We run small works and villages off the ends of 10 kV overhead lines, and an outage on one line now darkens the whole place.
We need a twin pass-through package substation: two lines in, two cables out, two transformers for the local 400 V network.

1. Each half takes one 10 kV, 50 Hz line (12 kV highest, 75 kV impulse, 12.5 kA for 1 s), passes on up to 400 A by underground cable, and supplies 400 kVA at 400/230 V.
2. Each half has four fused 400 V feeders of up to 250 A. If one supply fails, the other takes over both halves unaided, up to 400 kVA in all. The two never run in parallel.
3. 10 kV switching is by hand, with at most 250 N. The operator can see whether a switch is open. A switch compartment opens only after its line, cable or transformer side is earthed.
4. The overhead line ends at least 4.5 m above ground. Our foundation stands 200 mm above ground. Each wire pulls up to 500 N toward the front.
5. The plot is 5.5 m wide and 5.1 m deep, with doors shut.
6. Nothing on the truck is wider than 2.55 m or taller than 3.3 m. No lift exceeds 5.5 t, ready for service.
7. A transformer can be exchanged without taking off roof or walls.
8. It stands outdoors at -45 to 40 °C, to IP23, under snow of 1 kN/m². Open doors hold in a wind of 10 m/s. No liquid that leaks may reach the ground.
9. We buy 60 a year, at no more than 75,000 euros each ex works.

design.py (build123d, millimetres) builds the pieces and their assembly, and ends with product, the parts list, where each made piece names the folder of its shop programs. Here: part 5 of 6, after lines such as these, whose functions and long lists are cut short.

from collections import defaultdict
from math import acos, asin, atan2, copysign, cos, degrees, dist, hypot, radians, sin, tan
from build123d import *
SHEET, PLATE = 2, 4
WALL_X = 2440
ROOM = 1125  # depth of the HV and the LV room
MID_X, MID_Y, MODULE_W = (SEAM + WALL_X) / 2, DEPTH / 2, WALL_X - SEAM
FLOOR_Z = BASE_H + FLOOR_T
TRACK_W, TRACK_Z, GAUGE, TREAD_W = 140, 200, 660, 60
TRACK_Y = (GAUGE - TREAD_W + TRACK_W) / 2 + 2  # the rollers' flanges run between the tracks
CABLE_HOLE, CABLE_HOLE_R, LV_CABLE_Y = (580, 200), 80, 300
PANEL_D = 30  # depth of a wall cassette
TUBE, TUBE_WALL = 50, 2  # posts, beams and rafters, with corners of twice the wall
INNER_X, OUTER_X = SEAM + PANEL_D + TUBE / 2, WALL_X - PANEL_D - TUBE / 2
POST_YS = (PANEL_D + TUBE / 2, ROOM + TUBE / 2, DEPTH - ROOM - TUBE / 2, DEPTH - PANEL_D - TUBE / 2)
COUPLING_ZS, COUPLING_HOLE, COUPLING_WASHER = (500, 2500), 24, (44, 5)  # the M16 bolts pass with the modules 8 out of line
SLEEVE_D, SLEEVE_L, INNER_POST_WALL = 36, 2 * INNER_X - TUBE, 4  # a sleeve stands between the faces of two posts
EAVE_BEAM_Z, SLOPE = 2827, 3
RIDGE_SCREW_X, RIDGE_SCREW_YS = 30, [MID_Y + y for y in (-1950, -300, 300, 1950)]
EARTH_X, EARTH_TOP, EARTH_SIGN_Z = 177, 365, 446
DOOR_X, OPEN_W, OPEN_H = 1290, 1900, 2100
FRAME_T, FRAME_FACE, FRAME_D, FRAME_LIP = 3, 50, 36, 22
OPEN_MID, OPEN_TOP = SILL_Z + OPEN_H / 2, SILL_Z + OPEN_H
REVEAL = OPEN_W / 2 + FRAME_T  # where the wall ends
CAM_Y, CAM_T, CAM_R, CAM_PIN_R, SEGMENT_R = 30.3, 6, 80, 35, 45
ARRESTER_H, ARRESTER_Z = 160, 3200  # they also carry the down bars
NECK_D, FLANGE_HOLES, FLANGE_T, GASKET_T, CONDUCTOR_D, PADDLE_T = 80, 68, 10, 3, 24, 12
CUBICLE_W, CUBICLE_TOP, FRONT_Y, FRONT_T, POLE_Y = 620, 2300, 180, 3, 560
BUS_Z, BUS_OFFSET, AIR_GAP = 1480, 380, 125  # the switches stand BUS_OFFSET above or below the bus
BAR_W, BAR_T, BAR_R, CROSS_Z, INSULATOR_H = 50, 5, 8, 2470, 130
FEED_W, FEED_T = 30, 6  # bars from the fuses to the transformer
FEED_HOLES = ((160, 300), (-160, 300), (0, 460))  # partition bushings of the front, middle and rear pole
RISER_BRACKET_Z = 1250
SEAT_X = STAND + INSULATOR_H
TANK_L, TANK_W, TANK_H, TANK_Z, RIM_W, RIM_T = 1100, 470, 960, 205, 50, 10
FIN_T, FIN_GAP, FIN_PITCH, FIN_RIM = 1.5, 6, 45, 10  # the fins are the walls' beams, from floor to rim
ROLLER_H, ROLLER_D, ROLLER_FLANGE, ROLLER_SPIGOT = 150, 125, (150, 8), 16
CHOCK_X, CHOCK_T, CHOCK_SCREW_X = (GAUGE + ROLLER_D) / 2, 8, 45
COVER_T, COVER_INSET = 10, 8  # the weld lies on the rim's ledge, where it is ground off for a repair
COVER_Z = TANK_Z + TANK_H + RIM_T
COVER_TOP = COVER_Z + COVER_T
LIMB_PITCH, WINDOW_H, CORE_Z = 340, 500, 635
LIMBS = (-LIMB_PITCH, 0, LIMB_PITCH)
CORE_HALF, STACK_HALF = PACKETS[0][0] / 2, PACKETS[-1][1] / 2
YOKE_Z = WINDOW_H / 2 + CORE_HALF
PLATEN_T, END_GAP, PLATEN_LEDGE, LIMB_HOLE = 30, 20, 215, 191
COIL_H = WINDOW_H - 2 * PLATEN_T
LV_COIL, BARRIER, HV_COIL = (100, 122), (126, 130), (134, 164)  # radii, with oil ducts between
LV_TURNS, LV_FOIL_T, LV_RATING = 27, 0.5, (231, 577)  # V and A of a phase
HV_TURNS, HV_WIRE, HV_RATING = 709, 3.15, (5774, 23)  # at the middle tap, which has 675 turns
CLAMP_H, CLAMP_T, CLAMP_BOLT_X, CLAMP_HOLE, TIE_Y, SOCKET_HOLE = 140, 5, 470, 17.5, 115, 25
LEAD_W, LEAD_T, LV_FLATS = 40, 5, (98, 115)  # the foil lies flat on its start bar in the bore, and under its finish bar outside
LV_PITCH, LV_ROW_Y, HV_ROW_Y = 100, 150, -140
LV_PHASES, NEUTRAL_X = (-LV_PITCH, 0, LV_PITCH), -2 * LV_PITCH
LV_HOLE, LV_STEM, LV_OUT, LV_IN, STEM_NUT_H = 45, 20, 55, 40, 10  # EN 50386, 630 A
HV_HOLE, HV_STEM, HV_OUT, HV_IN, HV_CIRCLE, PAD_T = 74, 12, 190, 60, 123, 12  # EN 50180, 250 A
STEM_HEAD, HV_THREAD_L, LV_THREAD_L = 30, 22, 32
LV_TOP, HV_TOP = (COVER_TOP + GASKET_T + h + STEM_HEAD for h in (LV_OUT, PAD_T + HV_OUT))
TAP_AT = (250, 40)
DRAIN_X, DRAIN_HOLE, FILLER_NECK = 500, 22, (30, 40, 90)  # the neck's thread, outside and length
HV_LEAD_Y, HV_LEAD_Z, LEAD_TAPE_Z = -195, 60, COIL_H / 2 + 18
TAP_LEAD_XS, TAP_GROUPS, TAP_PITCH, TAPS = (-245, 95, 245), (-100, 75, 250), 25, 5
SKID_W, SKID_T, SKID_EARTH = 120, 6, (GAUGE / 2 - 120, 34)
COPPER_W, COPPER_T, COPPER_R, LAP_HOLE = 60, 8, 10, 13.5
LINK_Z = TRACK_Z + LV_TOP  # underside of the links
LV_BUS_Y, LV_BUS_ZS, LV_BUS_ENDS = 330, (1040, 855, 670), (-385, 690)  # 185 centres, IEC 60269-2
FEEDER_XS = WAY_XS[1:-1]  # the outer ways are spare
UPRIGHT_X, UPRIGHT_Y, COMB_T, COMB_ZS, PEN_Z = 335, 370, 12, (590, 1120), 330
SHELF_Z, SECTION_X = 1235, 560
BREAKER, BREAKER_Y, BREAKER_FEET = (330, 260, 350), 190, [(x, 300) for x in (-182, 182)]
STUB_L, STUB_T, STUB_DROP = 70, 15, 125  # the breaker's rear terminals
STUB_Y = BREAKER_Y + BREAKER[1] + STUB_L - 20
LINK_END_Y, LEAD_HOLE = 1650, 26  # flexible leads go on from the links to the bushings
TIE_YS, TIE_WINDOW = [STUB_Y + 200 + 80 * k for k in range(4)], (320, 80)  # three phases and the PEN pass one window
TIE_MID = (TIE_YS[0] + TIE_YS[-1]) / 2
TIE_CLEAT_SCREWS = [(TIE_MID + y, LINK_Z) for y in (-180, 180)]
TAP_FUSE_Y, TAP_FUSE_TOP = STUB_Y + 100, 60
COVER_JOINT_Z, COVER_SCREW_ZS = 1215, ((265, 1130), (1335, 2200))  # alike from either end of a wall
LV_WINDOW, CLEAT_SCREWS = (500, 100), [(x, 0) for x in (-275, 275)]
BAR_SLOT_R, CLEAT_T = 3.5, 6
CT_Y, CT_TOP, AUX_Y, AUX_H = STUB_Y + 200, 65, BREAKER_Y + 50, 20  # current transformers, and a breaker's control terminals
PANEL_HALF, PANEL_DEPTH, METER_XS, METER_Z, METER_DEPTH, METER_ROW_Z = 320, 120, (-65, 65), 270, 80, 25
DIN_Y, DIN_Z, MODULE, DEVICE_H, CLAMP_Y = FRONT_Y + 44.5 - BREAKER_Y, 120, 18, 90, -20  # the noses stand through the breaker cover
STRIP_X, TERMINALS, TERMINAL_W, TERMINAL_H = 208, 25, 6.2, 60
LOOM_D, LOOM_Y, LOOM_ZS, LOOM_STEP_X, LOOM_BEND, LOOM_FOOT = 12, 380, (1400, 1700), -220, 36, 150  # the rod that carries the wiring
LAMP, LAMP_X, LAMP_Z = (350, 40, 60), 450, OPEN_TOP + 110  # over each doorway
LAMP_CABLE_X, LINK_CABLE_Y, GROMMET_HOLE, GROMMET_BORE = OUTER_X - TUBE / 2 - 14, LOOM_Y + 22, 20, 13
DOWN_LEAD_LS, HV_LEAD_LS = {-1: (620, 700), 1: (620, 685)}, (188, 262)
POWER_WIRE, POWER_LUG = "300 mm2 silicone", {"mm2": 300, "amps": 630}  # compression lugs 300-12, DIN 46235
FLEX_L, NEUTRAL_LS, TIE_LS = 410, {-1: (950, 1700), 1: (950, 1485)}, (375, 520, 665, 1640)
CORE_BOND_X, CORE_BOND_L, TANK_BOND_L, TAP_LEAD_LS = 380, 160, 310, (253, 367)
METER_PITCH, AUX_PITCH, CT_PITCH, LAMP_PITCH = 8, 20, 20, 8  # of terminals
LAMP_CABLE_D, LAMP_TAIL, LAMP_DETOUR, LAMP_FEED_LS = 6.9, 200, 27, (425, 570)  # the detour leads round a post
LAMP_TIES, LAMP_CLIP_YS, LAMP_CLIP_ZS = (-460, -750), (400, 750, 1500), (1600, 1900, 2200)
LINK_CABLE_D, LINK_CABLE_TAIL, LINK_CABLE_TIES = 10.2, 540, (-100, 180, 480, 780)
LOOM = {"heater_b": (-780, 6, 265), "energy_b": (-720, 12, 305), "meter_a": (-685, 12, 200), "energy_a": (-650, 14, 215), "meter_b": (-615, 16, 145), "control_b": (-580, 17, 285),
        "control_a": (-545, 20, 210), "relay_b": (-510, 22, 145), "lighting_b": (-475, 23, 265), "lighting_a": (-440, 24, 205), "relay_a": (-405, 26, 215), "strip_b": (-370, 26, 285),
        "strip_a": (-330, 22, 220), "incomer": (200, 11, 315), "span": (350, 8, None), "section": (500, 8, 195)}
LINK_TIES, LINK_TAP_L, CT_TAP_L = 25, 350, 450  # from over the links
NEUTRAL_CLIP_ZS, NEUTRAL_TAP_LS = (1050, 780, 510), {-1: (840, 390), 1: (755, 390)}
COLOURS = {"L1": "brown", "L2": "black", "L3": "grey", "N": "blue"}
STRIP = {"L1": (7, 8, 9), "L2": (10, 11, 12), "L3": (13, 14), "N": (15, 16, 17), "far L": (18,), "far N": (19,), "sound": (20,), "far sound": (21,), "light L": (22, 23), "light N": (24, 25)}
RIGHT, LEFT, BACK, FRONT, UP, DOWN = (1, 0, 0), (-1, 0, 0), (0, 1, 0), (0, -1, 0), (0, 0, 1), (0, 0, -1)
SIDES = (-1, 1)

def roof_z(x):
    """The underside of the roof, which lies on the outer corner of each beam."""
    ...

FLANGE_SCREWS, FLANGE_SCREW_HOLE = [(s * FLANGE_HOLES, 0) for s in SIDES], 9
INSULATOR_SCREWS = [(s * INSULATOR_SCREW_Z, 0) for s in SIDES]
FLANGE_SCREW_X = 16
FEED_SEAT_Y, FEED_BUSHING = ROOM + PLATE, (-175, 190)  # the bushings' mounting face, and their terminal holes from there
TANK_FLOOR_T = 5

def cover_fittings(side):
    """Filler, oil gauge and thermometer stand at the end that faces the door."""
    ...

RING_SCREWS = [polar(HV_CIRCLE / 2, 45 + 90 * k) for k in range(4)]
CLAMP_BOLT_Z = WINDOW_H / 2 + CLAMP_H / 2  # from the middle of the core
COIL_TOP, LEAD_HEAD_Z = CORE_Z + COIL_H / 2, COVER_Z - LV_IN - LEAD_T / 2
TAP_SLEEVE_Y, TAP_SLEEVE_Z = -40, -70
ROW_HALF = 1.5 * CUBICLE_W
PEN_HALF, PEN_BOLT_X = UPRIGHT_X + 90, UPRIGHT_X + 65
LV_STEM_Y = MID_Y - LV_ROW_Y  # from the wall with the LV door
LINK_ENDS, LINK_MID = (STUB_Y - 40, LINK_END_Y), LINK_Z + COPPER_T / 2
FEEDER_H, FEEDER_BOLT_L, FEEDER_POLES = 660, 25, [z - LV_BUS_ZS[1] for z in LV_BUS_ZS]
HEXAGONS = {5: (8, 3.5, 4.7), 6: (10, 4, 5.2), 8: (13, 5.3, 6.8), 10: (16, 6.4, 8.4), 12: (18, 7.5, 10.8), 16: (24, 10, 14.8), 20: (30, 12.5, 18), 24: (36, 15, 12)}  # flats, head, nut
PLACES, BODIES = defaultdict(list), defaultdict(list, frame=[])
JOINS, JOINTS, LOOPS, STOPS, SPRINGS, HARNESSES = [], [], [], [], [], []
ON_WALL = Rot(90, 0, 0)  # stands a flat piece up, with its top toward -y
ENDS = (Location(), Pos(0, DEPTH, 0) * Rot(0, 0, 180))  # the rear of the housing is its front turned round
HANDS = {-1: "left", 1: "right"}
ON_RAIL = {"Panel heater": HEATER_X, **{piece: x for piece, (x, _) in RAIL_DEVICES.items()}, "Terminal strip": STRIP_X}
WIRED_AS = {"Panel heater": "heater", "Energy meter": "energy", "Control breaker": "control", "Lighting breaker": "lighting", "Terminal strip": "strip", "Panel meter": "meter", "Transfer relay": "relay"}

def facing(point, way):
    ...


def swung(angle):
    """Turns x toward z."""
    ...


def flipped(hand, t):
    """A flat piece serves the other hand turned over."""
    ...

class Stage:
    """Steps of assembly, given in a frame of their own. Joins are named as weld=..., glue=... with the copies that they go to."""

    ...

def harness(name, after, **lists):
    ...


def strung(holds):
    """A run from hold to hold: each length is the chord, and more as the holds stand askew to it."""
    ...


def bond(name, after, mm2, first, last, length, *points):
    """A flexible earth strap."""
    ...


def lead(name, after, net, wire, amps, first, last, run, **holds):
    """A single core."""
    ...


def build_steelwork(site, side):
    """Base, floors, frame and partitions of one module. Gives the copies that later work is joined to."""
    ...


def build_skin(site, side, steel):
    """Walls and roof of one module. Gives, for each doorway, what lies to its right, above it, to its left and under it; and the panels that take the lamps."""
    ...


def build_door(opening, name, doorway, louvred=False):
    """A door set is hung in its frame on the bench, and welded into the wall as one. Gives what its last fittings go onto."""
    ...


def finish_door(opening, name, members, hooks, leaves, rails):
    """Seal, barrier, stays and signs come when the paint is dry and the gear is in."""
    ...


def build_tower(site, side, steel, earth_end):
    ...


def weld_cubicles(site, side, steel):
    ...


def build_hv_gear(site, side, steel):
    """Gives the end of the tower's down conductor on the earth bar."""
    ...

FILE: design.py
def build_cover(bench, side):
    cover, (filler, *_) = bench.put(f"{HANDS[side].title()} tank cover", Pos(0, 0, COVER_Z)), cover_fittings(side)
    bench.many("Core hanger", [Pos(s * CLAMP_BOLT_X, 0, COVER_Z) for s in SIDES], DOWN, weld=cover)
    top = bench.at(Pos(0, 0, COVER_TOP))
    top.many("Lifting lug", [Pos(s * CLAMP_BOLT_X, 5) * ON_WALL for s in SIDES], weld=cover)
    top.put("Bushing pad", Pos(0, HV_ROW_Y), weld=cover)
    top.put("Filler neck", Pos(*filler), weld=cover)
    stems, places = top.many("HV bushing", [Pos(x, HV_ROW_Y, PAD_T) for x in LIMBS], travel=120), [Pos(x, LV_ROW_Y) for x in (NEUTRAL_X, *LV_PHASES)]
    top.many("LV bushing", places)
    top.many("LV bushing foot", places, DOWN)
    return cover, stems


def build_active_part(bench, name, side):
    """Gives the cover that it hangs from."""
    core = bench.at(Pos(0, 0, CORE_Z))
    clamp_bolts = lambda y, z: [(s * CLAMP_BOLT_X, y * (STACK_HALF + CLAMP_T), z * CLAMP_BOLT_Z) for s in SIDES]
    ties = lambda z: [(s * LIMB_PITCH / 2, e * TIE_Y, z * (WINDOW_H / 2 + CLAMP_T)) for s in SIDES for e in SIDES]
    yoke = core.put("Core yoke", Pos(0, 0, -YOKE_Z))
    limbs = core.many("Outer core limb", [Rot(0, 0, turn) * Pos(LIMB_PITCH, 0) for turn in (0, 180)], travel=200, glue=yoke) + [core.put("Middle core limb", glue=yoke)]
    for s in SIDES:
        core.put("Lower yoke clamp", Rot(0, 0, 180 * (s < 0)) * swung(180) * Pos(0, STACK_HALF, CLAMP_BOLT_Z), (0, s, 0))
    core.screws("Bolt M16", clamp_bolts(-1, -1), FRONT, 260)
    core.screws("Nut M16", clamp_bolts(1, -1), BACK, 60)
    platen = core.put("Coil platen", Rot(180, 0, 0) * Pos(0, 0, COIL_H / 2), travel=750)
    core.many("Coil barrier", [Pos(x, 0, -COIL_H / 2) for x in LIMBS], travel=750, glue=platen)
    hv = core.many("HV winding", [Pos(x, 0, END_GAP - COIL_H / 2) for x in LIMBS], travel=750, glue=platen)
    jig = bench.aside()  # the leads are brazed on away from the pressboard
    lv = jig.many("LV winding", [Pos(x, 0, CORE_Z - COIL_H / 2) for x in LIMBS], glue=platen)
    for word, coil in zip(("Left", "Middle", "Right"), lv):
        jig.put(f"{word} LV lead", travel=COIL_H + 50, solder=coil)
    jig.put("Star bar", come=BACK, travel=150, solder=lv)
    bench.fit(f"{name} LV coils", jig, UP, 750)
    platen = core.put("Coil platen", Pos(0, 0, COIL_H / 2), [(0, 0, 230), (0, -500, 0)])
    yoke = core.put("Core yoke", Pos(0, 0, YOKE_Z) * swung(180), travel=200, glue=limbs)
    for s in SIDES:
        clamp = core.put("Yoke clamp", Rot(0, 0, 180 * (s < 0)) * Pos(0, STACK_HALF, CLAMP_BOLT_Z), RIGHT, TANK_L)
    ends = core.end(yoke, "weld", (CORE_BOND_X, 0, YOKE_Z + CORE_HALF), (0, 1, 1)), core.end(clamp, "weld", (CORE_BOND_X, TIE_Y, CLAMP_BOLT_Z + CLAMP_H / 2), UP)
    bond(f"{name} core", clamp, 6, *ends, CORE_BOND_L)
    core.screws("Tie bolt", ties(1), UP, 700)
    core.screws("Nut M12", ties(-1), DOWN, 200)
    lid = bench.aside()
    cover, stems = build_cover(lid, side)
    taps, knob = lid.at(Pos(*TAP_AT, COVER_TOP)), f"{name} tap knob"
    changer = taps.put("Tap changer", come=DOWN)
    taps.put("Gland nut")
    taps.joint(knob, "frame", (0, 0, 0), UP, [-60, 60], holds_by=[changer, taps.on(knob).put("Tap knob")])
    bench.fit(f"{name} cover", lid, UP, 300)
    core.screws("Bolt M16", clamp_bolts(-1, 1), FRONT, 260)
    core.screws("Nut M16", clamp_bolts(1, 1), BACK, 60)
    nut, *_ = bench.screws("Stem nut", [(x, LV_ROW_Y, LEAD_HEAD_Z - LEAD_T / 2) for x in (NEUTRAL_X, *LV_PHASES)], DOWN)
    for phase, x, coil, stem in zip("ABC", LIMBS, hv, stems):
        ends = core.end(coil, "solder", (x, -HV_COIL[1], HV_LEAD_Z), (0, -1, 2)), bench.end(stem, "solder", (x, HV_ROW_Y - HV_STEM / 2, COVER_Z - HV_IN - 20), FRONT)
        lead(f"{name} lead {phase}", nut, f"line {phase}", "16 mm2 PTFE brown", HV_RATING[1], *ends, [HV_LEAD_LS[0], "notch", HV_LEAD_LS[1]], notch=core.hold((x, HV_LEAD_Y + 7, LEAD_TAPE_Z), UP, by="tape", on=platen))
    for phase, limb, x, sleeves, coil in zip("ABC", LIMBS, TAP_LEAD_XS, TAP_GROUPS, hv):
        y, top = -(HV_COIL[1] ** 2 - (x - limb) ** 2) ** 0.5, COVER_TOP + TAP_SLEEVE_Z
        harness(f"{name} taps {phase}", nut,
                ends={"coil": core.end(coil, "solder", (x, y, 0), (x - limb, y, 2 * HV_COIL[1]), (-y, x - limb, 0), pitch=7),
                      "changer": bench.end(changer, "solder", (sleeves, TAP_AT[1] + TAP_SLEEVE_Y, top), FRONT, RIGHT, pitch=TAP_PITCH)},
                holds={"notch": core.hold((x, HV_LEAD_Y, LEAD_TAPE_Z), UP, by="tape", on=platen)},
                runs=[{"via": ["coil", TAP_LEAD_LS[0], "notch", round(hypot(TAP_LEAD_LS[1], x - sleeves), -1), bench.point(((2 * x + sleeves) / 3, HV_ROW_Y, top - 30)), "changer"], "cover": "brown tape"}],
                wires=[[f"tap {phase}{k}", f"coil.{k}", f"changer.{k}", "10 mm2 PTFE brown", HV_RATING[1]] for k in range(1, TAPS + 1)])
    return cover


def build_transformer(site, side, steel):
    name, bay = f"{HANDS[side]} transformer", site.at(Pos(side * DOOR_X, MID_Y, TRACK_Z))
    tank, out = bay.aside(), (side, 0, 0)
    under = tank.at(Pos(0, 0, TANK_Z - TANK_FLOOR_T) * Rot(0, 0, 180 * (side < 0)))
    floor = under.put("Tank floor")
    skids = tank.many("Skid", [Pos(s * GAUGE / 2, 0, ROLLER_H) for s in SIDES], DOWN, weld=floor)
    sides = tank.many("Tank side wall", [Rot(0, 0, turn) * Pos(-TANK_L / 2 - FIN_T, TANK_W / 2, TANK_Z) for turn in (0, 180)], weld=floor)
    ends = [tank.put("Tank end wall", Rot(0, 0, -90 * s) * Pos(-TANK_W / 2, TANK_L / 2, TANK_Z), (s, 0, 0), weld=[floor, *sides]) for s in SIDES]
    rim = tank.put("Tank rim", Pos(0, 0, TANK_Z + TANK_H), weld=sides + ends)
    under.put("Drain valve", Pos(DRAIN_X, 0), DOWN, weld=floor)
    for s, skid in zip(SIDES, skids):
        tank.many("Roller", [Pos(s * GAUGE / 2, e * GAUGE / 2, ROLLER_H) * Rot(0, 0, 180 * (e < 0)) for e in SIDES], DOWN, weld=skid)
    active = tank.aside()
    JOINS.append([build_active_part(active, name, side), rim, "weld"])
    tank.fit(f"{name} active part", active, UP, TANK_H + 100)
    top, (filler, gauge, thermometer) = tank.at(Pos(0, 0, COVER_TOP)), cover_fittings(side)  # these follow the cover's weld and the oil
    top.put("Oil thermometer", Pos(*thermometer) * Rot(0, 0, 180 * (side < 0)), travel=120)
    top.put("Relief valve", Pos(*filler, FILLER_NECK[2]))
    top.put("Oil gauge", Pos(*gauge))
    bay.fit(name, tank, out, 2000)
    module = site.at(ENDS[side < 0])
    module.put("Wheel chock", Pos(DOOR_X + CHOCK_X, MID_Y, TRACK_Z), RIGHT)
    module.screws("Bolt M10", [(DOOR_X + CHOCK_X + CHOCK_SCREW_X, MID_Y + s * TRACK_Y, TRACK_Z + CHOCK_T) for s in SIDES], UP)
    tag = (side * (GAUGE + SKID_W) / 2, SKID_EARTH[0], ROLLER_H + SKID_EARTH[1])
    bolt, foot = bay.screws("Terminal bolt", [tag], out)[0], bay.end(steel["tracks"][1], "weld", (side * TANK_L / 2, TRACK_Y - TRACK_W / 2, -20), (0, -1, 1))
    bond(f"{name} tank", bolt, 25, foot, bay.end(bolt, "ring M10", tag, DOWN, out), TANK_BOND_L)
    row = site.at(Pos(side * DOOR_X, 0))
    for word in ("Left", "Middle", "Right")[::side]:
        row.put(f"{word} transformer riser", come=[(0, 50, 50), (side * 1500, 0, 0)])
    row.screws("Bolt M10", [(x, FEED_SEAT_Y + FEED_BUSHING[1], z + PADDLE_T / 2 + FEED_T) for x, z in FEED_HOLES] + [(x, MID_Y + HV_ROW_Y, TRACK_Z + HV_TOP + FEED_T) for x in LIMBS], UP)
    row.screws("Bolt M10", [(x, ROOM + SEAT_X + FEED_T, RISER_BRACKET_Z) for x, _ in FEED_HOLES], BACK)


def lv_board(site, side):
    """The board's own frame, in which the seam lies toward the same sign of x as the module's side."""
    return site.at(ENDS[1] * Pos(-side * DOOR_X, 0))


def door_walls(site, side):
    """The frames of the HV, the LV and the transformer door."""
    return site.at(Pos(side * DOOR_X, 0)), lv_board(site, side), site.at(ENDS[side < 0] * Pos(WALL_X, MID_Y) * Rot(0, 0, 90))


def weld_lv_board(site, side, steel):
    """Gives the copies that the gear and the wiring go onto."""
    board, floor, partitions = lv_board(site, side), steel["floors"][1], steel["partitions"][1]
    walls = board.step([board.copy(f"{HANDS[side].title()} board wall", Pos(side * ROW_HALF, 0), weld=[floor, partitions[0]]),
                        board.copy("Board end wall", Pos(-side * ROW_HALF, 0) * flipped(side, FLOOR_Z + CUBICLE_TOP), weld=[floor, partitions[1]])], FRONT, ROOM + 100)
    uprights = board.many("Bus upright", [Pos(s * UPRIGHT_X, UPRIGHT_Y) for s in SIDES], weld=floor)
    shelf = board.put("Breaker shelf", Pos(0, 0, SHELF_Z), UP, 1150, weld=walls + uprights)
    meters = board.at(Pos(-side * SECTION_X, BREAKER_Y, SHELF_Z))
    panel = meters.put("Instrument panel", weld=shelf)
    return {"wall": walls[1], "upright": uprights[1], "panel": panel, "DIN rail": meters.put("DIN rail", Pos(0, DIN_Y, DIN_Z), BACK, weld=panel),
            "rail": board.put("Loom rail", Pos(0, LOOM_Y) * Rot(0, 0, 180 * (side < 0)), UP, 1000, weld=walls)}


def build_lv_board(site, side, steel, units):
    board, hand, link_top, tie_face = lv_board(site, side), HANDS[side], LINK_Z + COPPER_T, ROW_HALF - SHEET / 2 - CLEAT_T
    cleat = board.put("Link cleat", Pos(0, ROOM - SHEET, LINK_MID) * ON_WALL, [(0, -100, 0), (side * 300, 0, 0), (0, -ROOM, 0)])
    board.screws("Tapping screw", [(x, ROOM - SHEET - CLEAT_T, LINK_MID + z) for x, z in CLEAT_SCREWS], FRONT, then=[(side * 300, 0, 0), (0, -ROOM, 0)])
    units["tie cleat"] = board.put("Tie cleat", Pos(side * (tie_face + CLEAT_T / 2), TIE_MID, LINK_Z), [(-side * 60, 0, 0), (0, -ROOM, 0)])
    board.screws("Tapping screw", [(side * tie_face, y, z) for y, z in TIE_CLEAT_SCREWS], (-side, 0, 0), 60, then=[(0, -ROOM, 0)])
    board.put("Grommet", facing((side * ROW_HALF - SHEET / 2, LINK_CABLE_Y, LOOM_ZS[1]), RIGHT), [(50, 0, 0), (0, 0, 50), (0, -250, 0)])
    board.put("Cable seal", Pos(0, LV_CABLE_Y, FLOOR_Z), [(0, 0, 50), (0, -600, 0)], glue=steel["floors"][1])
    board.put("PEN bar", Pos(0, UPRIGHT_Y, PEN_Z) * ON_WALL, FRONT)
    _, units["N"] = board.screws("Bolt M10", [(s * UPRIGHT_X, UPRIGHT_Y - COPPER_T, PEN_Z) for s in SIDES], FRONT)
    units["PEN"], = board.screws("PEN bolt", [(side * PEN_BOLT_X, UPRIGHT_Y - COPPER_T, PEN_Z)], FRONT)
    pen_nut, = board.screws("PEN nut", [(side * PEN_BOLT_X, UPRIGHT_Y, PEN_Z)], BACK, 50, then=[(0, 0, 80), (0, -600, 0)])
    bus, support_x = board.aside(), UPRIGHT_X + 25 + COMB_T / 2
    bus.many("Bus support", [Pos(s * support_x, 0) for s in SIDES])
    bus.many("LV busbar", [Pos(0, LV_BUS_Y + COPPER_T, z) * ON_WALL * flipped(side, COPPER_T) for z in LV_BUS_ZS], (side, 0, 0), 800)
    board.fit(f"{hand} LV bus", bus, FRONT, 500)
    for s in SIDES:
        board.screws("Long screw", [(s * (support_x + COMB_T / 2), UPRIGHT_Y + 27, z) for z in COMB_ZS], (s, 0, 0))
    poles = [(-x, side * (SECTION_X - x)) for x in LV_PHASES]  # the section poles lie mirrored about the seam, so that the tie cables nest
    for word, xs, z in zip(("Upper", "Middle", "Lower"), poles, LV_BUS_ZS):
        board.many(f"{word} dropper", [Pos(x, 0) for x in xs], [(0, 200, 0), (0, 0, 1100), (0, -400, 0), (0, 0, -300), (0, -500, 0)])
        board.put("Nut bar", Pos(0, LV_BUS_Y + COPPER_T, z) * ON_WALL, [(0, 12, 0), (0, 0, -80), (0, -500, 0)])
        board.screws("Bolt M12", [(x, LV_BUS_Y, z) for x in xs], FRONT, 400)
        board.screws("Nut M12", [(xs[1], LV_BUS_Y + 2 * COPPER_T, z)], BACK, then=[(0, 0, -80), (0, -500, 0)])
    links = board.many("LV link", [Pos(-x, 0, LINK_Z) for x in LV_PHASES], FRONT, MID_Y)
    units["CT"] = board.put("Current transformer", Pos(0, CT_Y, LINK_MID), FRONT, 300, clamp=links)
    units["fuses"] = board.put("Tap fuse", Pos(0, TAP_FUSE_Y, LINK_MID), FRONT, 200, clamp=links)
    bays = (0, side * SECTION_X)
    units["incomer"], units["section"] = board.many("Air circuit breaker", [Pos(x, 0, SHELF_Z) for x in bays], FRONT, 600)
    board.screws("Short screw", [(bay + x, y, SHELF_Z + 4) for bay in bays for x, y in BREAKER_FEET], UP)
    over = [(0, 0, 400), (0, -800, 0)]
    board.screws("Bolt M12", [(x, STUB_Y, LINK_Z - STUB_DROP - COPPER_T) for xs in poles for x in xs], DOWN, then=[(0, 45, 0), (side * LV_PITCH / 2, 0, 100), *over])
    board.screws("Bolt M12", [(-x, STUB_Y, link_top) for x in LV_PHASES], UP, then=over)
    units["tie bolts"] = board.screws("Bolt M12", [(x, STUB_Y, LINK_Z) for _, x in poles], UP, then=over)
    stems = [(-x, LV_STEM_Y, LINK_Z) for x in (*LV_PHASES, NEUTRAL_X)]
    *lugs, star = [board.end(bolt, "ring M12", at, FRONT, UP, **POWER_LUG) for bolt, at in zip(board.through(f"{hand} side").screws("Bolt M12", stems, UP, 300), stems)]
    for (net, colour), x, link, lug in zip(COLOURS.items(), LV_PHASES, links, lugs):
        lead(f"{hand} flexible link {net}", lug["on"], f"bus {net}", f"{POWER_WIRE} {colour}", LV_RATING[1], board.end(link, "weld", (-x, LINK_END_Y, LINK_MID), BACK), lug,
             [FLEX_L, board.point((-x, (LINK_END_Y + LV_STEM_Y) / 2, LINK_Z + 60))])
    lead(f"{hand} neutral lead", star["on"], "bus N", f"{POWER_WIRE} blue", LV_RATING[1], star, board.end(pen_nut, "ring M12", (side * PEN_BOLT_X, UPRIGHT_Y, PEN_Z + LAP_HOLE / 2), UP, BACK, fitted_in_place=True, **POWER_LUG),
         [NEUTRAL_LS[side][0], "cleat", NEUTRAL_LS[side][1], board.point((-NEUTRAL_X, ROOM - 300, SHELF_Z)), board.point((side * PEN_BOLT_X, STUB_Y + 50, COMB_ZS[0]))],
         cleat=board.hold((-NEUTRAL_X, ROOM - SHEET - CLEAT_T / 2, LINK_MID), BACK, by=cleat))
    board.many("Feeder switch", [Pos(x, LV_BUS_Y, LV_BUS_ZS[1]) for x in FEEDER_XS], FRONT, 500)
    meters = board.at(Pos(-side * SECTION_X, BREAKER_Y, SHELF_Z))
    for piece, x in ON_RAIL.items():
        units[piece] = meters.put(piece, Pos(side * x, DIN_Y, DIN_Z), FRONT, snap=units["DIN rail"])
    for piece, x in zip(("Panel meter", "Transfer relay"), METER_XS):
        units[piece] = meters.put(piece, Pos(side * x, 0, METER_Z), FRONT, snap=units["panel"])
    wire_lv_board(board, side, units)


def strip_end(board, side, units, level, terminals):
    """Some of the strip's upper (1) or lower (-1) clamps."""
    clamp = lambda k: (side * (STRIP_X - SECTION_X + (k - (TERMINALS + 1) / 2) * TERMINAL_W), BREAKER_Y + DIN_Y + CLAMP_Y, SHELF_Z + DIN_Z + level * TERMINAL_H / 2)
    return board.end(units["Terminal strip"], "ferrule", clamp(sum(terminals) / len(terminals)), (0, 0, level), pins={str(k): board.point(clamp(k)) for k in terminals})


def board_wires():
    """The circuit of one board."""
    wires = []
    for k, (net, colour) in enumerate(COLOURS.items(), 1):
        first, second = STRIP[net][:2]
        wires.append([f"bus {net}", f"{net}.1", f"control_a.{k}", f"4 mm2 {colour}", 3])
        for clamp, load, amps in ((f"b.{first}", "control_b", 3), (f"a.{first}", "energy_a", 0.1), (f"b.{second}", "meter_b", 0.1), (f"a.{second}", "relay_b", 2)):
            wires.append([net, f"strip_{clamp}", f"{load}.{k}", f"1.5 mm2 {colour}", amps])
    for k, colour in enumerate(list(COLOURS.values())[:3], 1):
        out, back = 2 * k - 1, 2 * k
        loop = [(f"CT{k}.1", f"strip_a.{out}"), (f"strip_b.{out}", f"energy_b.{out}"), (f"energy_b.{back}", f"meter_a.{out}"), (f"meter_a.{back}", f"strip_b.{back}"), (f"strip_a.{back}", f"CT{k}.2")]
        wires += [[f"I{k} {leg}", *ends, f"2.5 mm2 {colour}", 5] for leg, ends in zip(("out", "out", "on", "back", "back"), loop)]
    for k, (source, net, colour) in enumerate((("L2", "light L", "black"), ("N", "light N", "blue")), 1):
        size, way = f"1.5 mm2 {colour}", STRIP[net][0]
        wires += [[source, f"strip_a.{STRIP[source][2]}", f"lighting_a.{k}", size, 0.4], [net, f"lighting_b.{k}", f"strip_a.{way}", size, 0.4], [net, f"strip_a.{way + 1}", f"heater_b.{k}", size, 0.2]]
    wires += [[net, f"strip_a.{STRIP[net][0]}", f"relay_b.{k}", "1.5 mm2 orange", 2] for k, net in enumerate(("far L", "far N", "sound", "far sound"), 5)]
    for first, breaker in ((0, "incomer"), (5, "section")):
        for k, job in enumerate(("motor", "return", "open", "close", "shut"), 1):
            wires.append([f"{breaker} {job}", f"relay_a.{first + k}", f"{breaker}.{k}", f"1.5 mm2 {'blue' if job == 'return' else 'red'}", 1])
    return [*wires, ["L1", f"strip_a.{STRIP['L1'][2]}", "incomer.6", "1.5 mm2 brown", 0.1]]  # its undervoltage release: it can't be shut onto a dead transformer


def wire_lv_board(board, side, units):
    """One loom along its rail, with a branch to each row of terminals. u runs toward the seam."""
    wires, ends, branches = board_wires(), {}, {}
    clamp_y = BREAKER_Y + DIN_Y + CLAMP_Y
    for level, row in ((1, "a"), (-1, "b")):
        for piece, x in ON_RAIL.items():
            name, u = f"{WIRED_AS[piece]}_{row}", x - SECTION_X
            pins = sorted({int(pin.split(".")[1]) for wire in wires for pin in wire[1:3] if pin.startswith(name)})
            if pins:
                clamps = board.end(units[piece], "ferrule", (side * u, clamp_y, SHELF_Z + DIN_Z + level * DEVICE_H / 2), (0, 0, level), RIGHT, pitch=MODULE)
                ends[name] = strip_end(board, side, units, level, pins) if piece == "Terminal strip" else clamps
                branches[name] = [(u, clamp_y + 45, SHELF_Z + DIN_Z + level * 80)]
        for piece, x in zip(("Panel meter", "Transfer relay"), METER_XS):
            name = f"{WIRED_AS[piece]}_{row}"
            ends[name] = board.end(units[piece], "ferrule", (side * (x - SECTION_X), BREAKER_Y + METER_DEPTH, SHELF_Z + METER_Z + level * METER_ROW_Z), BACK, RIGHT, pitch=METER_PITCH)
    for k, x in enumerate(LV_PHASES, 1):
        ends[f"L{k}"] = board.end(units["fuses"], "ferrule", (-x, TAP_FUSE_Y, LINK_MID + TAP_FUSE_TOP), UP)
        ends[f"CT{k}"] = board.end(units["CT"], "ferrule", (-x, CT_Y, LINK_MID + CT_TOP), UP, RIGHT, pitch=CT_PITCH)
    ends["N"] = board.end(units["N"], "ring M10", (UPRIGHT_X, UPRIGHT_Y - COPPER_T, PEN_Z), UP, FRONT)
    for name, u in (("incomer", 0), ("section", SECTION_X)):
        ends[name] = board.end(units[name], "ferrule", (side * u, AUX_Y, SHELF_Z + BREAKER[2] + AUX_H), UP, RIGHT, pitch=AUX_PITCH)
    ties = {**LOOM, "N": (-side * (NEUTRAL_X + 40), 15 - 3 * side, None)}
    for k, x in enumerate(LV_PHASES, 1):
        u, size = -side * x, 15 + 2 * side * (k - 2)
        ties.update({f"L{k}": (u - LINK_TIES, size, LINK_TAP_L), f"CT{k}": (u + LINK_TIES, size, CT_TAP_L)})
    holds, runs = {}, []
    for name, (u, size, length) in sorted(ties.items(), key=lambda tie: tie[1][0]):
        holds[f"tie_{name}"] = board.hold((side * u, LOOM_Y - (LOOM_D + size) / 2 - 1, LOOM_ZS[u > LOOM_STEP_X]), RIGHT, tie=units["rail"])
        if length:
            runs.append({"via": [f"tie_{name}", length, *(board.point((side * u, y, z)) for u, y, z in branches.get(name, [])), name], "cover": "sleeve" if name in COLOURS else "ties"})
    riser = {f"upright{z}": board.hold((UPRIGHT_X - 27.5, UPRIGHT_Y + 30, z), UP, by="glue", on=units["upright"]) for z in NEUTRAL_CLIP_ZS}
    runs.append({"via": ["tie_N", NEUTRAL_TAP_LS[side][0], board.point((UPRIGHT_X - 50, STUB_Y - 50, SHELF_Z)), *strung(riser), NEUTRAL_TAP_LS[side][1], "N"], "cover": "sleeve"})
    harness(f"{HANDS[side]} control loom", units["Transfer relay"], ends=ends, holds={**holds, **riser}, runs=[{"via": strung(holds), "cover": "ties"}, *runs], wires=wires)


def wire_section_tie(site, boards, after):
    """Three cables join the section breakers, and a fourth of the same size joins the PEN bars. They are drawn through the cleats once the modules are coupled."""
    for k, (net, colour) in enumerate(COLOURS.items()):
        ends, holds, halves = [], {}, []
        for side, units in boards.items():
            board, hand = lv_board(site, side), HANDS[side]
            holds[hand] = board.hold((side * (ROW_HALF - (SHEET + CLEAT_T) / 2), TIE_YS[k], LINK_Z), RIGHT, by=units["tie cleat"])
            if net == "N":
                ends.append(board.end(units["PEN"], "ring M12", (side * PEN_BOLT_X, UPRIGHT_Y - COPPER_T, PEN_Z), (side, 0, 0), FRONT, fitted_in_place=True, **POWER_LUG))
                halves.append([board.point((side * (SECTION_X + 100), y, z)) for y, z in ((STUB_Y + 50, PEN_Z + 150), (TIE_YS[k], LINK_Z - 60))])
            else:
                ends.append(board.end(units["tie bolts"][k], "ring M12", (side * (SECTION_X - LV_PHASES[k]), STUB_Y, LINK_Z), BACK, UP, fitted_in_place=True, **POWER_LUG))
                halves.append([])
        tails = [{"via": [end, TIE_LS[k], *points, hand], "dressed": bool(points)} for end, points, hand in zip("ab", halves, holds)]
        harness(f"section tie {net}", after, ends=dict(zip("ab", ends)), holds=holds, runs=[*tails, ["left", 2 * (DOOR_X - ROW_HALF) + 10, "right"]],
                wires=[[f"bus {net}", "a.1", "b.1", f"{POWER_WIRE} {colour}", LV_RATING[1]]])


def wire_section_link(site, boards, after):
    """Gives each transfer relay the other half's supply, and word that it is sound."""
    ends, holds, halves, high, y = {}, {}, [], LOOM_ZS[1], LOOM_Y + (LOOM_D + LINK_CABLE_D) / 2
    ways = [STRIP[net][-1] for net in ("L1", "N", "sound", "far L", "far N", "far sound")]
    for side, units in boards.items():
        board, hand, places = lv_board(site, side), HANDS[side], [(LOOM_STEP_X, high - 100), *((u, high) for u in LINK_CABLE_TIES)]
        ties = {f"{hand}{k}": board.hold((side * u, y, z), RIGHT if k else UP, tie=units["rail"]) for k, (u, z) in enumerate(places)}
        ends[hand] = strip_end(board, side, units, -1, ways)
        holds.update(ties)
        halves.append([hand, LINK_CABLE_TAIL, board.point((side * (STRIP_X - SECTION_X + 60), LOOM_Y - 60, SHELF_Z + 30)), *strung(ties)])
    eyes = [lv_board(site, side).point((side * ROW_HALF, LINK_CABLE_Y, high)) for side in SIDES]
    nets = zip(("left L", "left N", "left sound", "right L", "right N", "right sound"), ways, ways[3:] + ways[:3])
    harness("section link", after, ends=ends, holds=holds, runs=[*halves, [halves[0][-1], 2 * (DOOR_X - LINK_CABLE_TIES[-1]) + 5, *eyes, halves[1][-1]]],
            cables=[{"kind": "7x1.5 cable", "d": LINK_CABLE_D, "from": "left", "to": "right", "cores": [[net, str(a), str(b), "black", 2] for net, a, b in nets]}])


def build_lighting(site, side, steel, overhead, side_panels, units):
    """One cable after another: from the board to the lamps of the LV, the transformer and the HV room. Adhesive clips hold them to the walls."""
    walls, places, (length, deep, _), r = door_walls(site, side), (side * LAMP_X, -side * LAMP_X, 0), LAMP, LAMP_CABLE_D / 2
    clips, chains = [], []
    for k, hand in enumerate((side, -side)):
        end = site.at(ENDS[k])
        end.put("Grommet", Pos(hand * LAMP_CABLE_X, ROOM, LAMP_Z) * ON_WALL, FRONT, 30)
        along = [(side_panels[k] if y < ROOM else overhead[2], y) for y in (*LAMP_CLIP_YS, MID_Y - length / 2 - LAMP_TAIL)]
        clips.append({"gable": end.hold((hand * (DOOR_X + LAMP_X + length / 2 + LAMP_TAIL), SHEET + r, LAMP_Z), RIGHT, by="glue", on=overhead[k]),
                      "post": end.hold((hand * (OUTER_X - TUBE / 2 - r), POST_YS[0] + 15, LAMP_Z), BACK, by="glue", on=steel["outer posts"][-k]),
                      **{f"wall{y:g}": end.hold((hand * (WALL_X - SHEET - r), y, LAMP_Z), BACK, by="glue", on=panel) for panel, y in along}})
        chain = strung(clips[-1])
        flange, eye = (end.point((hand * x, y, LAMP_Z)) for x, y in ((DOOR_X + REVEAL, PANEL_D + 8), (LAMP_CABLE_X, ROOM)))
        chains.append([*chain[:2], flange, *chain[2:-4], chain[-4] + LAMP_DETOUR, eye, *chain[-3:]])
    lamps = [wall.put("Room lamp", Pos(x, SHEET, LAMP_Z), [(0, 45, 0), (0, 0, -180), (0, -200, 0)], magnet=panel) for wall, x, panel in zip(walls, places, overhead)]
    cap = lambda k, s, drop=0: walls[k].end(lamps[k], "ferrule", (places[k] + s * length / 2, SHEET + deep - 10, LAMP_Z - drop), (s, 0, 0), UP, pitch=LAMP_PITCH)
    board, ways, tail = walls[1], [STRIP[net][1] for net in ("light L", "light N")], LAMP_TAIL + 5
    riser = {**{f"rail{k}": board.hold((side * u, LOOM_Y + LOOM_D / 2 + r, LOOM_ZS[0]), RIGHT, tie=units["rail"]) for k, u in enumerate(LAMP_TIES)},
             **{f"wall{z}": board.hold((side * (r + SHEET / 2 - ROW_HALF), LOOM_Y, z), UP, by="glue", on=units["wall"]) for z in LAMP_CLIP_ZS}}
    cables = {"LV": (strip_end(board, side, units, -1, ways), ways, riser, [LAMP_FEED_LS[0], board.point((side * (STRIP_X - SECTION_X + 70), LOOM_Y, SHELF_Z + 80)), *strung(riser), LAMP_FEED_LS[1]], cap(1, -side, 20)),
              "transformer": (cap(1, -side), (1, 2), clips[1], [tail, *chains[1], tail], cap(2, side)),
              "HV": (cap(0, side), (1, 2), clips[0], [tail, *chains[0], tail], cap(2, -side))}
    for room, (first, pins, holds, run, last) in cables.items():
        cores = [["light L", str(pins[0]), "1", "brown", 0.2], ["light N", str(pins[1]), "2", "blue", 0.2]]
        harness(f"{HANDS[side]} {room} lamp cable", lamps[2], ends={"a": first, "b": last}, holds=holds, runs=[["a", *run, "b"]], cables=[{"kind": "2x1.5 cable", "d": LAMP_CABLE_D, "from": "a", "to": "b", "cores": cores}])


def build_module(site, side):
    """The whole housing is welded and painted first; the gear then goes in through its doors."""
    hand, steel, walls = HANDS[side], build_steelwork(site, side), door_walls(site, side)
    weld_cubicles(site, side, steel)
    units = weld_lv_board(site, side, steel)
    doorways, overhead = build_skin(site, side, steel)
    doors = []
    for wall, room, doorway in zip(walls, ("HV", "LV", "side"), doorways):
        wall.put("Drip strip", Pos(0, 0, OPEN_TOP + FRAME_FACE), FRONT, weld=doorway[1])
        doors.append(build_door(wall, f"{hand} {room}", doorway, louvred=room == "side"))
    site.put("Earth sign", Pos(side * EARTH_X, 0, EARTH_SIGN_Z) * ON_WALL, FRONT, glue=doorways[0][1 + side])
    down_lug = build_hv_gear(site.through(f"{hand} HV"), side, steel)
    build_transformer(site.through(f"{hand} side"), side, steel)
    build_lv_board(site.through(f"{hand} LV"), side, steel, units)
    build_lighting(site.through(*(door[0] for door in doors)), side, steel, overhead, (doorways[2][1 + side], doorways[2][1 - side]), units)
    finish_door(walls[2], *doors[2])
    return {"steel": steel, "down lug": down_lug, "end doors": doors[:2], "board": units}

def build_station():
    site = Stage()
    modules, second = {-1: build_module(site, -1)}, site.aside()
    site.put("Seam seal", come=RIGHT, glue=["Left seam pier-1", "Right seam pier-1", "Base side rail-1"])
    modules[1] = build_module(second, 1)
    site.fit("right module", second, [(SLEEVE_L, 0, SLEEVE_L), (0, 0, 3200)])  # it is lowered clear of seal and sleeves, and drawn home as it is set down
    for y, room, inward in ((POST_YS[0], "HV", 1), (POST_YS[-1], "LV", -1)):
        for side, piece, travel in ((-1, "Coupling bolt", 210), (1, "Coupling nut", 50)):
            for z in COUPLING_ZS:
                way_out = [(0, inward * 40, 0), (0, 0, BUS_Z - z), (side * 400, 0, 0), (0, -inward * 300, 0)]
                last, = site.through(f"{HANDS[side]} {room}").screws(piece, [(side * (INNER_X + TUBE / 2), y, z)], (side, 0, 0), travel, then=way_out)
    boards = {side: module["board"] for side, module in modules.items()}
    wire_section_tie(site, boards, last)
    wire_section_link(site, boards, last)
    for side in SIDES:
        board = lv_board(site.through(f"{HANDS[side]} LV"), side)
        for piece, screw_zs, lift in zip(("Feeder cover", f"{HANDS[side].title()} breaker cover"), COVER_SCREW_ZS, (40, -40)):
            board.put(piece, Pos(0, FRONT_Y), [(0, -70, 0), (0, 0, lift), (0, -300, 0)])
            board.screws("Front screw", [(s * (ROW_HALF - FLANGE_SCREW_X), FRONT_Y - SHEET, z) for s in SIDES for z in screw_zs], FRONT, 300)
    ridge = site.at(Pos(0, 0, roof_z(0)))
    ridge.put("Ridge cover")
    for side in SIDES:
        ridge.at(Rot(0, side * SLOPE, 0)).screws("Tapping screw", [(side * RIDGE_SCREW_X, y, 2 * SHEET) for y in RIDGE_SCREW_YS], UP)
    for side, module in modules.items():
        build_tower(site, side, module["steel"], module["down lug"])
        for wall, door in zip(door_walls(site, side), module["end doors"]):
            finish_door(wall, *door)
    return site.steps


def copies(piece, shape):
    return [place * shape for place in PLACES[piece]]


# ---------------------------------------------------------------- bill of pieces
GREY, BLUE, ZINC, TANK_GREY = "#c6c7c9 paint", "#255a9e paint", "zinc steel", "#7d8689 paint"
LV_BUSHING = "transformer bushing 1 kV 630 A with gasket and brass nut, EN 50386"


def made(material, finish, *names):
    return {name: {"folder": name.lower().replace(" ", "_"), "material": material, "finish": finish} for name in names}


def bought(what, material, finish, grams=None, threads=()):
    return {"bought": what, "material": material, "finish": finish, **({"grams": grams} if grams else {}), **({"threads": list(threads)} if threads else {})}


def thread(male, d, z0, z1, x=0, y=0, fine=False):
    return {"male": male, "d": d, "pitch": 1.5 if fine else {5: 0.8, 6: 1, 8: 1.25, 12: 1.75, 16: 2, 20: 2.5}.get(d, 1.5), "from": [x, y, z0], "to": [x, y, z1]}


def washer_bolt(d, length):
    return bought(f"hexagon bolt M{d}x{length} 8.8 with captive conical washer, DIN 6900-5", "bolt steel 23MnB4", ZINC, threads=[thread(True, d, 0, -length)])


def unit(what, material, finish, *names):
    return {name: bought(what, material, finish) for name in names}


FLANGED_POST = "indoor post insulator 12 kV 4 kN, 130 high, with oval flange, its two screws M8, two dowels 6"
FLANGED_POST_THREADS = [*(thread(True, 8, 0, -8, *screw) for screw in INSULATOR_SCREWS), thread(False, 10, INSULATOR_H, INSULATOR_H - 25)]

PIECES = {
    # housing
    **made("mild steel S235", GREY, "Base side rail", "Base end rail", "Cross member", "Track", "Oil tray", "Lifting tube", "Wheel chock", "HV floor", "LV floor", "Inner post", "Outer post", "Roof beam", "Rafter", "Tower rafter", "Ridge collar", "Eave collar", "Coupling sleeve"),
    **made("steel DC01", GREY, "Inner partition", "HV partition", "LV partition", "Corner pier", "Left seam pier", "Right seam pier", "Left inner gable", "Left outer gable", "Right inner gable", "Right outer gable", "Rear gable", "Side panel", "Side lintel", "Seam panel"),
    **made("steel DC01", BLUE, "Left front roof sheet", "Right front roof sheet", "Middle roof sheet", "Plain roof sheet", "Left rear roof sheet", "Right rear roof sheet", "Left fascia", "Right fascia", "Ridge cover", "Corner trim"),
    **made("mild steel S235", "black paint", "Earth terminal"),
    **made("rubber EPDM", "black rubber", "Cable seal"),
    "Seam seal": bought("EPDM sponge strip 24 x 22", "foam", "black rubber"),
    "Earth sign": bought("earth sign 55", "aluminium 5052-H32", "#c9b326 paint"),
    "Warning sign": bought("high voltage sign 180", "aluminium 5052-H32", "#e0b010 paint"),
    "Tower sign": bought("high voltage sign 160", "aluminium 5052-H32", "#e0b010 paint"),
    "Door plate": bought("room plate 335 x 125", "aluminium 5052-H32", "white paint"),
    # double doors
    **made("mild steel S235", BLUE, "Door jamb", "Door transom", "Door sill", "Lever boss", "Barrier hook"),
    **made("steel DC01", BLUE, "Active leaf", "Passive leaf", "Louvred active leaf", "Louvred passive leaf", "Top rail", "Active stay rail", "Passive stay rail"),
    **made("structural steel S355", ZINC, "Door stay"),
    **made("steel DC01", GREY, "Drip strip"),
    **made("mild steel S235", ZINC, "Door cam", "Lower locking rod", "Upper locking rod"),
    **made("pine", "#c0281e paint", "Barrier bar"),
    "Door seal": bought("EPDM sponge strip 19 x 8", "foam", "black rubber"),
    "Door lever": bought("gate lever 190 with square spindle 10", "stainless steel 304", "chrome", threads=[{"male": False, "d": 6, "pitch": 1, "from": [0, CAM_Y + CAM_T - 0.5, 0], "to": [0, CAM_Y - 12, 0]}]),
    **unit("weld-on hinge 28 x 140", "mild steel S235", BLUE, "Hinge pin", "Hinge socket"),
    **unit("weld-in key lock 60 with locking segment", "stainless steel 304", "chrome", "Key lock case", "Key lock plug"),
    **unit("weld-on shoot bolt 12 with detent", "mild steel S235", ZINC, "Shoot bolt case", "Shoot bolt"),
    # towers
    **made("steel DC01", GREY, "Left tower front", "Right tower front", "Left tower back", "Right tower back", "Tower drip strip"),
    **made("mild steel S235", GREY, "Tower cap", "Tower bracket"),
    **made("steel DC01", BLUE, "Left tower door", "Right tower door"),
    **made("mild steel S235", BLUE, "Padlock lug"),
    **made("porcelain", "#d9d5c5 glaze", "Wall bushing porcelain"),
    **made("aluminium A356", "aluminium", "Wall bushing flange"),
    **made("aluminium 6101-T6", "aluminium", "Wall bushing conductor"),
    **made("rubber EPDM", "black rubber", "Wall bushing gasket", "Wall bushing seal"),
    **made("cement", "cement", "Wall bushing cement"),
    "Conductor nut": bought("thin nut M24x1.5 with captive conical spring washer 56", "stainless steel 304", "chrome", threads=[thread(False, CONDUCTOR_D, 0, 16)]),
    **made("aluminium 1350", "aluminium", "Front down bar", "Middle down bar", "Rear down bar"),
    "Tower door seal": bought("EPDM sponge strip 15 x 6", "foam", "black rubber"),
    **unit("weld-on hinge 16 x 100", "mild steel S235", BLUE, "Small hinge pin", "Small hinge socket"),
    **unit("weld-in quarter-turn lock 22, grip 37", "stainless steel 304", "chrome", "Tower lock case", "Tower lock tongue"),
    "Surge arrester": bought("metal-oxide surge arrester 12 kV 10 kA, post type", "silicone", "#7b8388 plastic", 1700, [thread(True, 10, 0, -12), thread(False, 10, ARRESTER_H, ARRESTER_H - 25)]),
    "Post insulator": bought("indoor post insulator 12 kV 4 kN, 130 high", "cast epoxy", "#8c3420 plastic", 650, [thread(True, 10, 0, -12), thread(False, 10, INSULATOR_H, INSULATOR_H - 25)]),
    "Contact insulator": bought(FLANGED_POST, "cast epoxy", "#8c3420 plastic", 800, FLANGED_POST_THREADS),
    "Sensing insulator": bought(f"{FLANGED_POST}, and capacitive tap", "cast epoxy", "#8c3420 plastic", 850, FLANGED_POST_THREADS),
    # load-break switches
    **made("mild steel S235", ZINC, "Switch frame", "Fuse switch frame", "Frame rib", "Switch crank", "Drive dog", "Earthing lever"),
    **made("structural steel S355", ZINC, "Switch shaft", "Fuse earthing shaft", "Main toggle arm", "Earthing toggle arm", "Crank pin", "Earthing coupler"),
    **made("structural steel S355", "black paint", "Switch handle"),
    **made("structural steel S355", "#c0281e paint", "Earthing handle"),
    **made("copper ETP", "copper", "Fixed contact", "Hinge contact", "Front fuse tail", "Middle fuse tail", "Rear fuse tail"),
    **made("copper CuCr1Zr", "copper", "Switch blade", "Earthing blade"),
    **made("G10 laminate", "#b5a642 plastic", "Insulating link"),
    **made("acrylic", "#e8e2d0 plastic", "Arc chute"),
    **made("spring steel", "blackened steel", "Toggle spring", "Bias spring"),
    **made("GPO-3 laminate", "#a3281e plastic", "Bus screen"),
    "Shaft bush": bought("flanged bronze bush 25 x 32 x 20, ISO 4379", "phosphor bronze", "bronze"),
    "Crank buffer": bought("hollow rubber buffer 46 x 17.5 x 60", "rubber NR", "black rubber"),
    "Contact rivet": bought("shoulder rivet 8 x 12.6 with washer and two disc springs 18 x 8.2 x 0.5, DIN 2093", "stainless steel 304", "chrome"),
    # HV cubicles
    **made("steel DC01", GREY, "Cubicle wall", "Cubicle end wall", "Feeder front", "Incomer front", "Feeder door", "Incomer door", "Line guard"),
    **made("mild steel S235", GREY, "Stop bow", "Nut strip", "Cable bracket", "Line bracket", "Lap bracket", "Riser bracket", "Bushing plate"),
    **made("mild steel S235", "black paint", "Earth bar"),
    "Voltage indicator": bought("snap-in three-phase voltage presence indicator 96 x 48 for capacitive taps, IEC 62271-213", "PC V0", "black plastic", 120),
    "Inspection window": bought("toughened glass pane 330 x 170 x 4", "glass", "clear"),
    **made("aluminium 1350", "aluminium", "Left HV busbar", "Right HV busbar", "Bus tee", "Left transformer riser", "Middle transformer riser", "Right transformer riser"),
    **made("aluminium 1350", "aluminium", "Left front line riser", "Left middle line riser", "Left rear line riser", "Right front line riser", "Right middle line riser", "Right rear line riser"),
    **made("phosphor bronze", "bronze", "Fuse clip"),
    **unit("weld-on rod hinge 16 x 300", "mild steel S235", GREY, "Long hinge pin", "Long hinge socket"),
    **unit("weld-in quarter-turn lock 22, grip 18", "stainless steel 304", "chrome", "Cubicle lock case", "Cubicle lock tongue"),
    "Partition bushing": bought("indoor wall bushing 12 kV 250 A with its two screws M8", "cast epoxy", "#8c3420 plastic", 2600,
                                [*({**thread(False, 10, z, z), "from": [0, -PADDLE_T / 2, z], "to": [0, PADDLE_T / 2, z]} for z in FEED_BUSHING), *(thread(True, 8, 0, -10, *screw) for screw in FLANGE_SCREWS)]),
    "HV fuse": bought("HV fuse 12 kV 50 A with indicator pin, 292, IEC 60282-1", "porcelain", "#6b3420 paint", 1700),
    # transformers
    **made("mild steel S235", TANK_GREY, "Tank side wall", "Tank end wall", "Tank floor", "Tank rim", "Left tank cover", "Right tank cover", "Bushing pad", "Skid", "Filler neck", "Lifting lug", "Core hanger", "Yoke clamp", "Lower yoke clamp"),
    **made("grain-oriented electrical steel", "steel", "Core yoke", "Outer core limb", "Middle core limb"),
    **made("laminated pressboard", "beech", "Coil platen"),
    **made("insulation winding", "beech", "Coil barrier"),
    **made("copper winding", "copper", "LV winding", "HV winding"),
    **made("copper ETP", "copper", "Star bar", "Left LV lead", "Middle LV lead", "Right LV lead"),
    "HV bushing": bought("transformer bushing 12 kV 250 A with gasket, clamp ring and its four screws M10, EN 50180", "porcelain", "#5a2a18 paint",
                         threads=[thread(False, 10, GASKET_T + HV_OUT + STEM_HEAD, GASKET_T + HV_OUT + STEM_HEAD - HV_THREAD_L), *(thread(True, 10, 0, 2 - PAD_T, *screw) for screw in RING_SCREWS)]),
    "LV bushing": bought(LV_BUSHING, "porcelain", "#5a2a18 paint", threads=[thread(True, LV_STEM, -LV_IN, -COVER_T - LV_IN - 30), thread(False, 12, LV_TOP - COVER_TOP, LV_TOP - COVER_TOP - LV_THREAD_L)]),
    "LV bushing foot": bought(LV_BUSHING, "porcelain", "#5a2a18 paint", threads=[thread(False, LV_STEM, STEM_NUT_H - COVER_T - LV_IN, -COVER_T - LV_IN)]),
    "Stem nut": bought("brass contact nut M20 with captive conical spring washer", "brass CW617N", "brass", threads=[thread(False, LV_STEM, 0, 21)]),
    "Roller": bought("flanged steel rail wheel 125 x 60 in its weld-on fork", "mild steel S235", "blackened steel", 6000),
    "Drain valve": bought("weld-on oil drain and sampling valve A22 with elbow, DIN 42551", "mild steel S235", TANK_GREY, 700),
    "Relief valve": bought("filler cap with pressure relief valve 0.3 bar, M30x1.5", "brass CW617N", "brass", 450, [thread(True, 30, 0, -18)]),
    "Oil gauge": bought("float oil level gauge M24x1.5", "PC", "clear", 150, [thread(True, 24, 0, -12)]),
    "Oil thermometer": bought("dial thermometer 80, to 120 C, in a pocket M24x1.5", "stainless steel 304", "chrome", 350, [thread(True, 24, 0, -12)]),
    "Tap changer": bought("off-circuit star-point tap changer 12 kV 30 A, 5 positions with detent", "phenolic laminate", "#7a4a22 plastic", 2200, [thread(True, 24, 0, 20)]),
    "Tap knob": bought("off-circuit star-point tap changer 12 kV 30 A, 5 positions with detent", "PA6-GF30", "black plastic"),
    "Gland nut": bought("gland nut M24x1.5", "brass CW617N", "brass", threads=[thread(False, 24, 0, 12)]),
    # LV boards
    **made("mild steel S235", GREY, "Breaker shelf", "Bus upright", "Loom rail"),
    **made("steel DC01", GREY, "Left board wall", "Right board wall", "Board end wall", "Feeder cover", "Left breaker cover", "Right breaker cover", "Instrument panel"),
    **made("GPO-3 laminate", "#a3281e plastic", "Bus support", "Link cleat", "Tie cleat"),
    **made("copper ETP", "copper", "LV busbar", "PEN bar", "LV link", "Upper dropper", "Middle dropper", "Lower dropper"),
    **made("mild steel S235", ZINC, "Nut bar"),
    "Air circuit breaker": bought("draw-out air circuit breaker 400 V 630 A 42 kA, 3 poles, motor, coils and undervoltage release 230 V", "BMC", "#3a3d40 plastic", 38000,
                                  [thread(False, 12, LINK_Z - SHELF_Z - drop, LINK_Z - SHELF_Z - drop + STUB_T, x, STUB_Y) for x in LV_PHASES for drop in (STUB_T, STUB_DROP)]),
    "Feeder switch": bought("switch-fuse strip size NH2 400 V with 250 A fuses and three captive bolts M12, 185 centres", "PA6-GF30 V0", "#55595c plastic", 6000,
                            [{**thread(True, 12, z, z), "from": [0, 0, z], "to": [0, FEEDER_BOLT_L, z]} for z in FEEDER_POLES]),
    "Current transformer": bought("three-phase current transformer 600/5 A class 0.5 for bars 60x10 at 100 centres, each pole with its clamp", "PC V0", "black plastic", 1350),
    "Tap fuse": bought("three-pole busbar fuse holder for bars 60x10 at 100 centres, each pole with its clamp and fuse link 10x38 gG 20 A 500 V 120 kA", "PA6-GF30 V0", "grey plastic", 360),
    "DIN rail": bought("top-hat rail 35 x 7.5, EN 60715", "steel DC01", ZINC),
    "Energy meter": bought("three-phase energy meter 400 V 5 A, 7 modules, with rail clip", "PC V0", "light grey plastic", 450),
    "Control breaker": bought("miniature circuit breaker 400 V C10, 4 poles, with rail clip", "PA6-GF30 V0", "white plastic", 480),
    "Lighting breaker": bought("miniature circuit breaker 230 V B6, 2 poles, with rail clip", "PA6-GF30 V0", "white plastic", 240),
    "Terminal strip": bought("rail terminal block 500 V 4 mm2, 25 ways with bridges, test links and end clamps", "PA6 V0", "grey plastic", 320),
    "Panel heater": bought("PTC enclosure heater 230 V 50 W, class II, with thermostat, thermal fuse and rail clip", "PA6-GF30 V0", "black plastic", 250),
    "Room lamp": bought("LED enclosure lamp 230 V 10 W, class II, with switch and magnet feet", "PC V0", "white plastic", 350),
    "Grommet": bought("open grommet 20 x 13 x 2", "rubber EPDM", "black rubber"),
    "Panel meter": bought("snap-in panel volt and ampere meter 96, 400 V 5 A", "PC V0", "black plastic", 350),
    "Transfer relay": bought("snap-in automatic transfer relay 96, 230 V 5 W", "PC V0", "black plastic", 400),
    # fasteners
    "Chute screw": washer_bolt(5, 20), "Cam screw": washer_bolt(6, 12), "Short screw": washer_bolt(8, 12), "Long screw": washer_bolt(8, 20), "Terminal bolt": washer_bolt(10, 12),
    "Bolt M10": washer_bolt(10, 25), "Bolt M12": washer_bolt(12, 30), "PEN bolt": washer_bolt(12, 45),
    "PEN nut": bought("hexagon nut M12 with captive conical washer 28", "bolt steel 23MnB4", ZINC, threads=[thread(False, 12, 0, 3 + HEXAGONS[12][2])]),
    "Handle screw": bought("hexagon bolt M8x12 8.8 with locking patch and captive conical spring washer 30", "bolt steel 23MnB4", ZINC, threads=[thread(True, 8, 0, -12)]),
    "Front screw": bought("hexagon tapping screw 6.3x16 with captive toothed contact washer 22", "case-hardening steel 16MnCr5", ZINC, threads=[{**thread(True, 6.3, 0, -16), "pitch": -1.8}]),
    "Coupling bolt": bought("hexagon bolt M16x200 8.8 with captive washer 44", "bolt steel 23MnB4", ZINC, threads=[thread(True, 16, -150, -200)]),
    "Coupling nut": bought("hexagon nut M16 with captive washer 44", "bolt steel 23MnB4", ZINC, threads=[thread(False, 16, 0, COUPLING_WASHER[1] + HEXAGONS[16][2])]),
    "Tie bolt": bought("hexagon bolt M12x530, DIN 601", "bolt steel 23MnB4", ZINC, threads=[thread(True, 12, -480, -530)]),
    "Bolt M16": {"bought": "ISO4017 M16x200"}, "Nut M12": {"bought": "ISO4032 M12"}, "Nut M16": {"bought": "ISO4032 M16"},
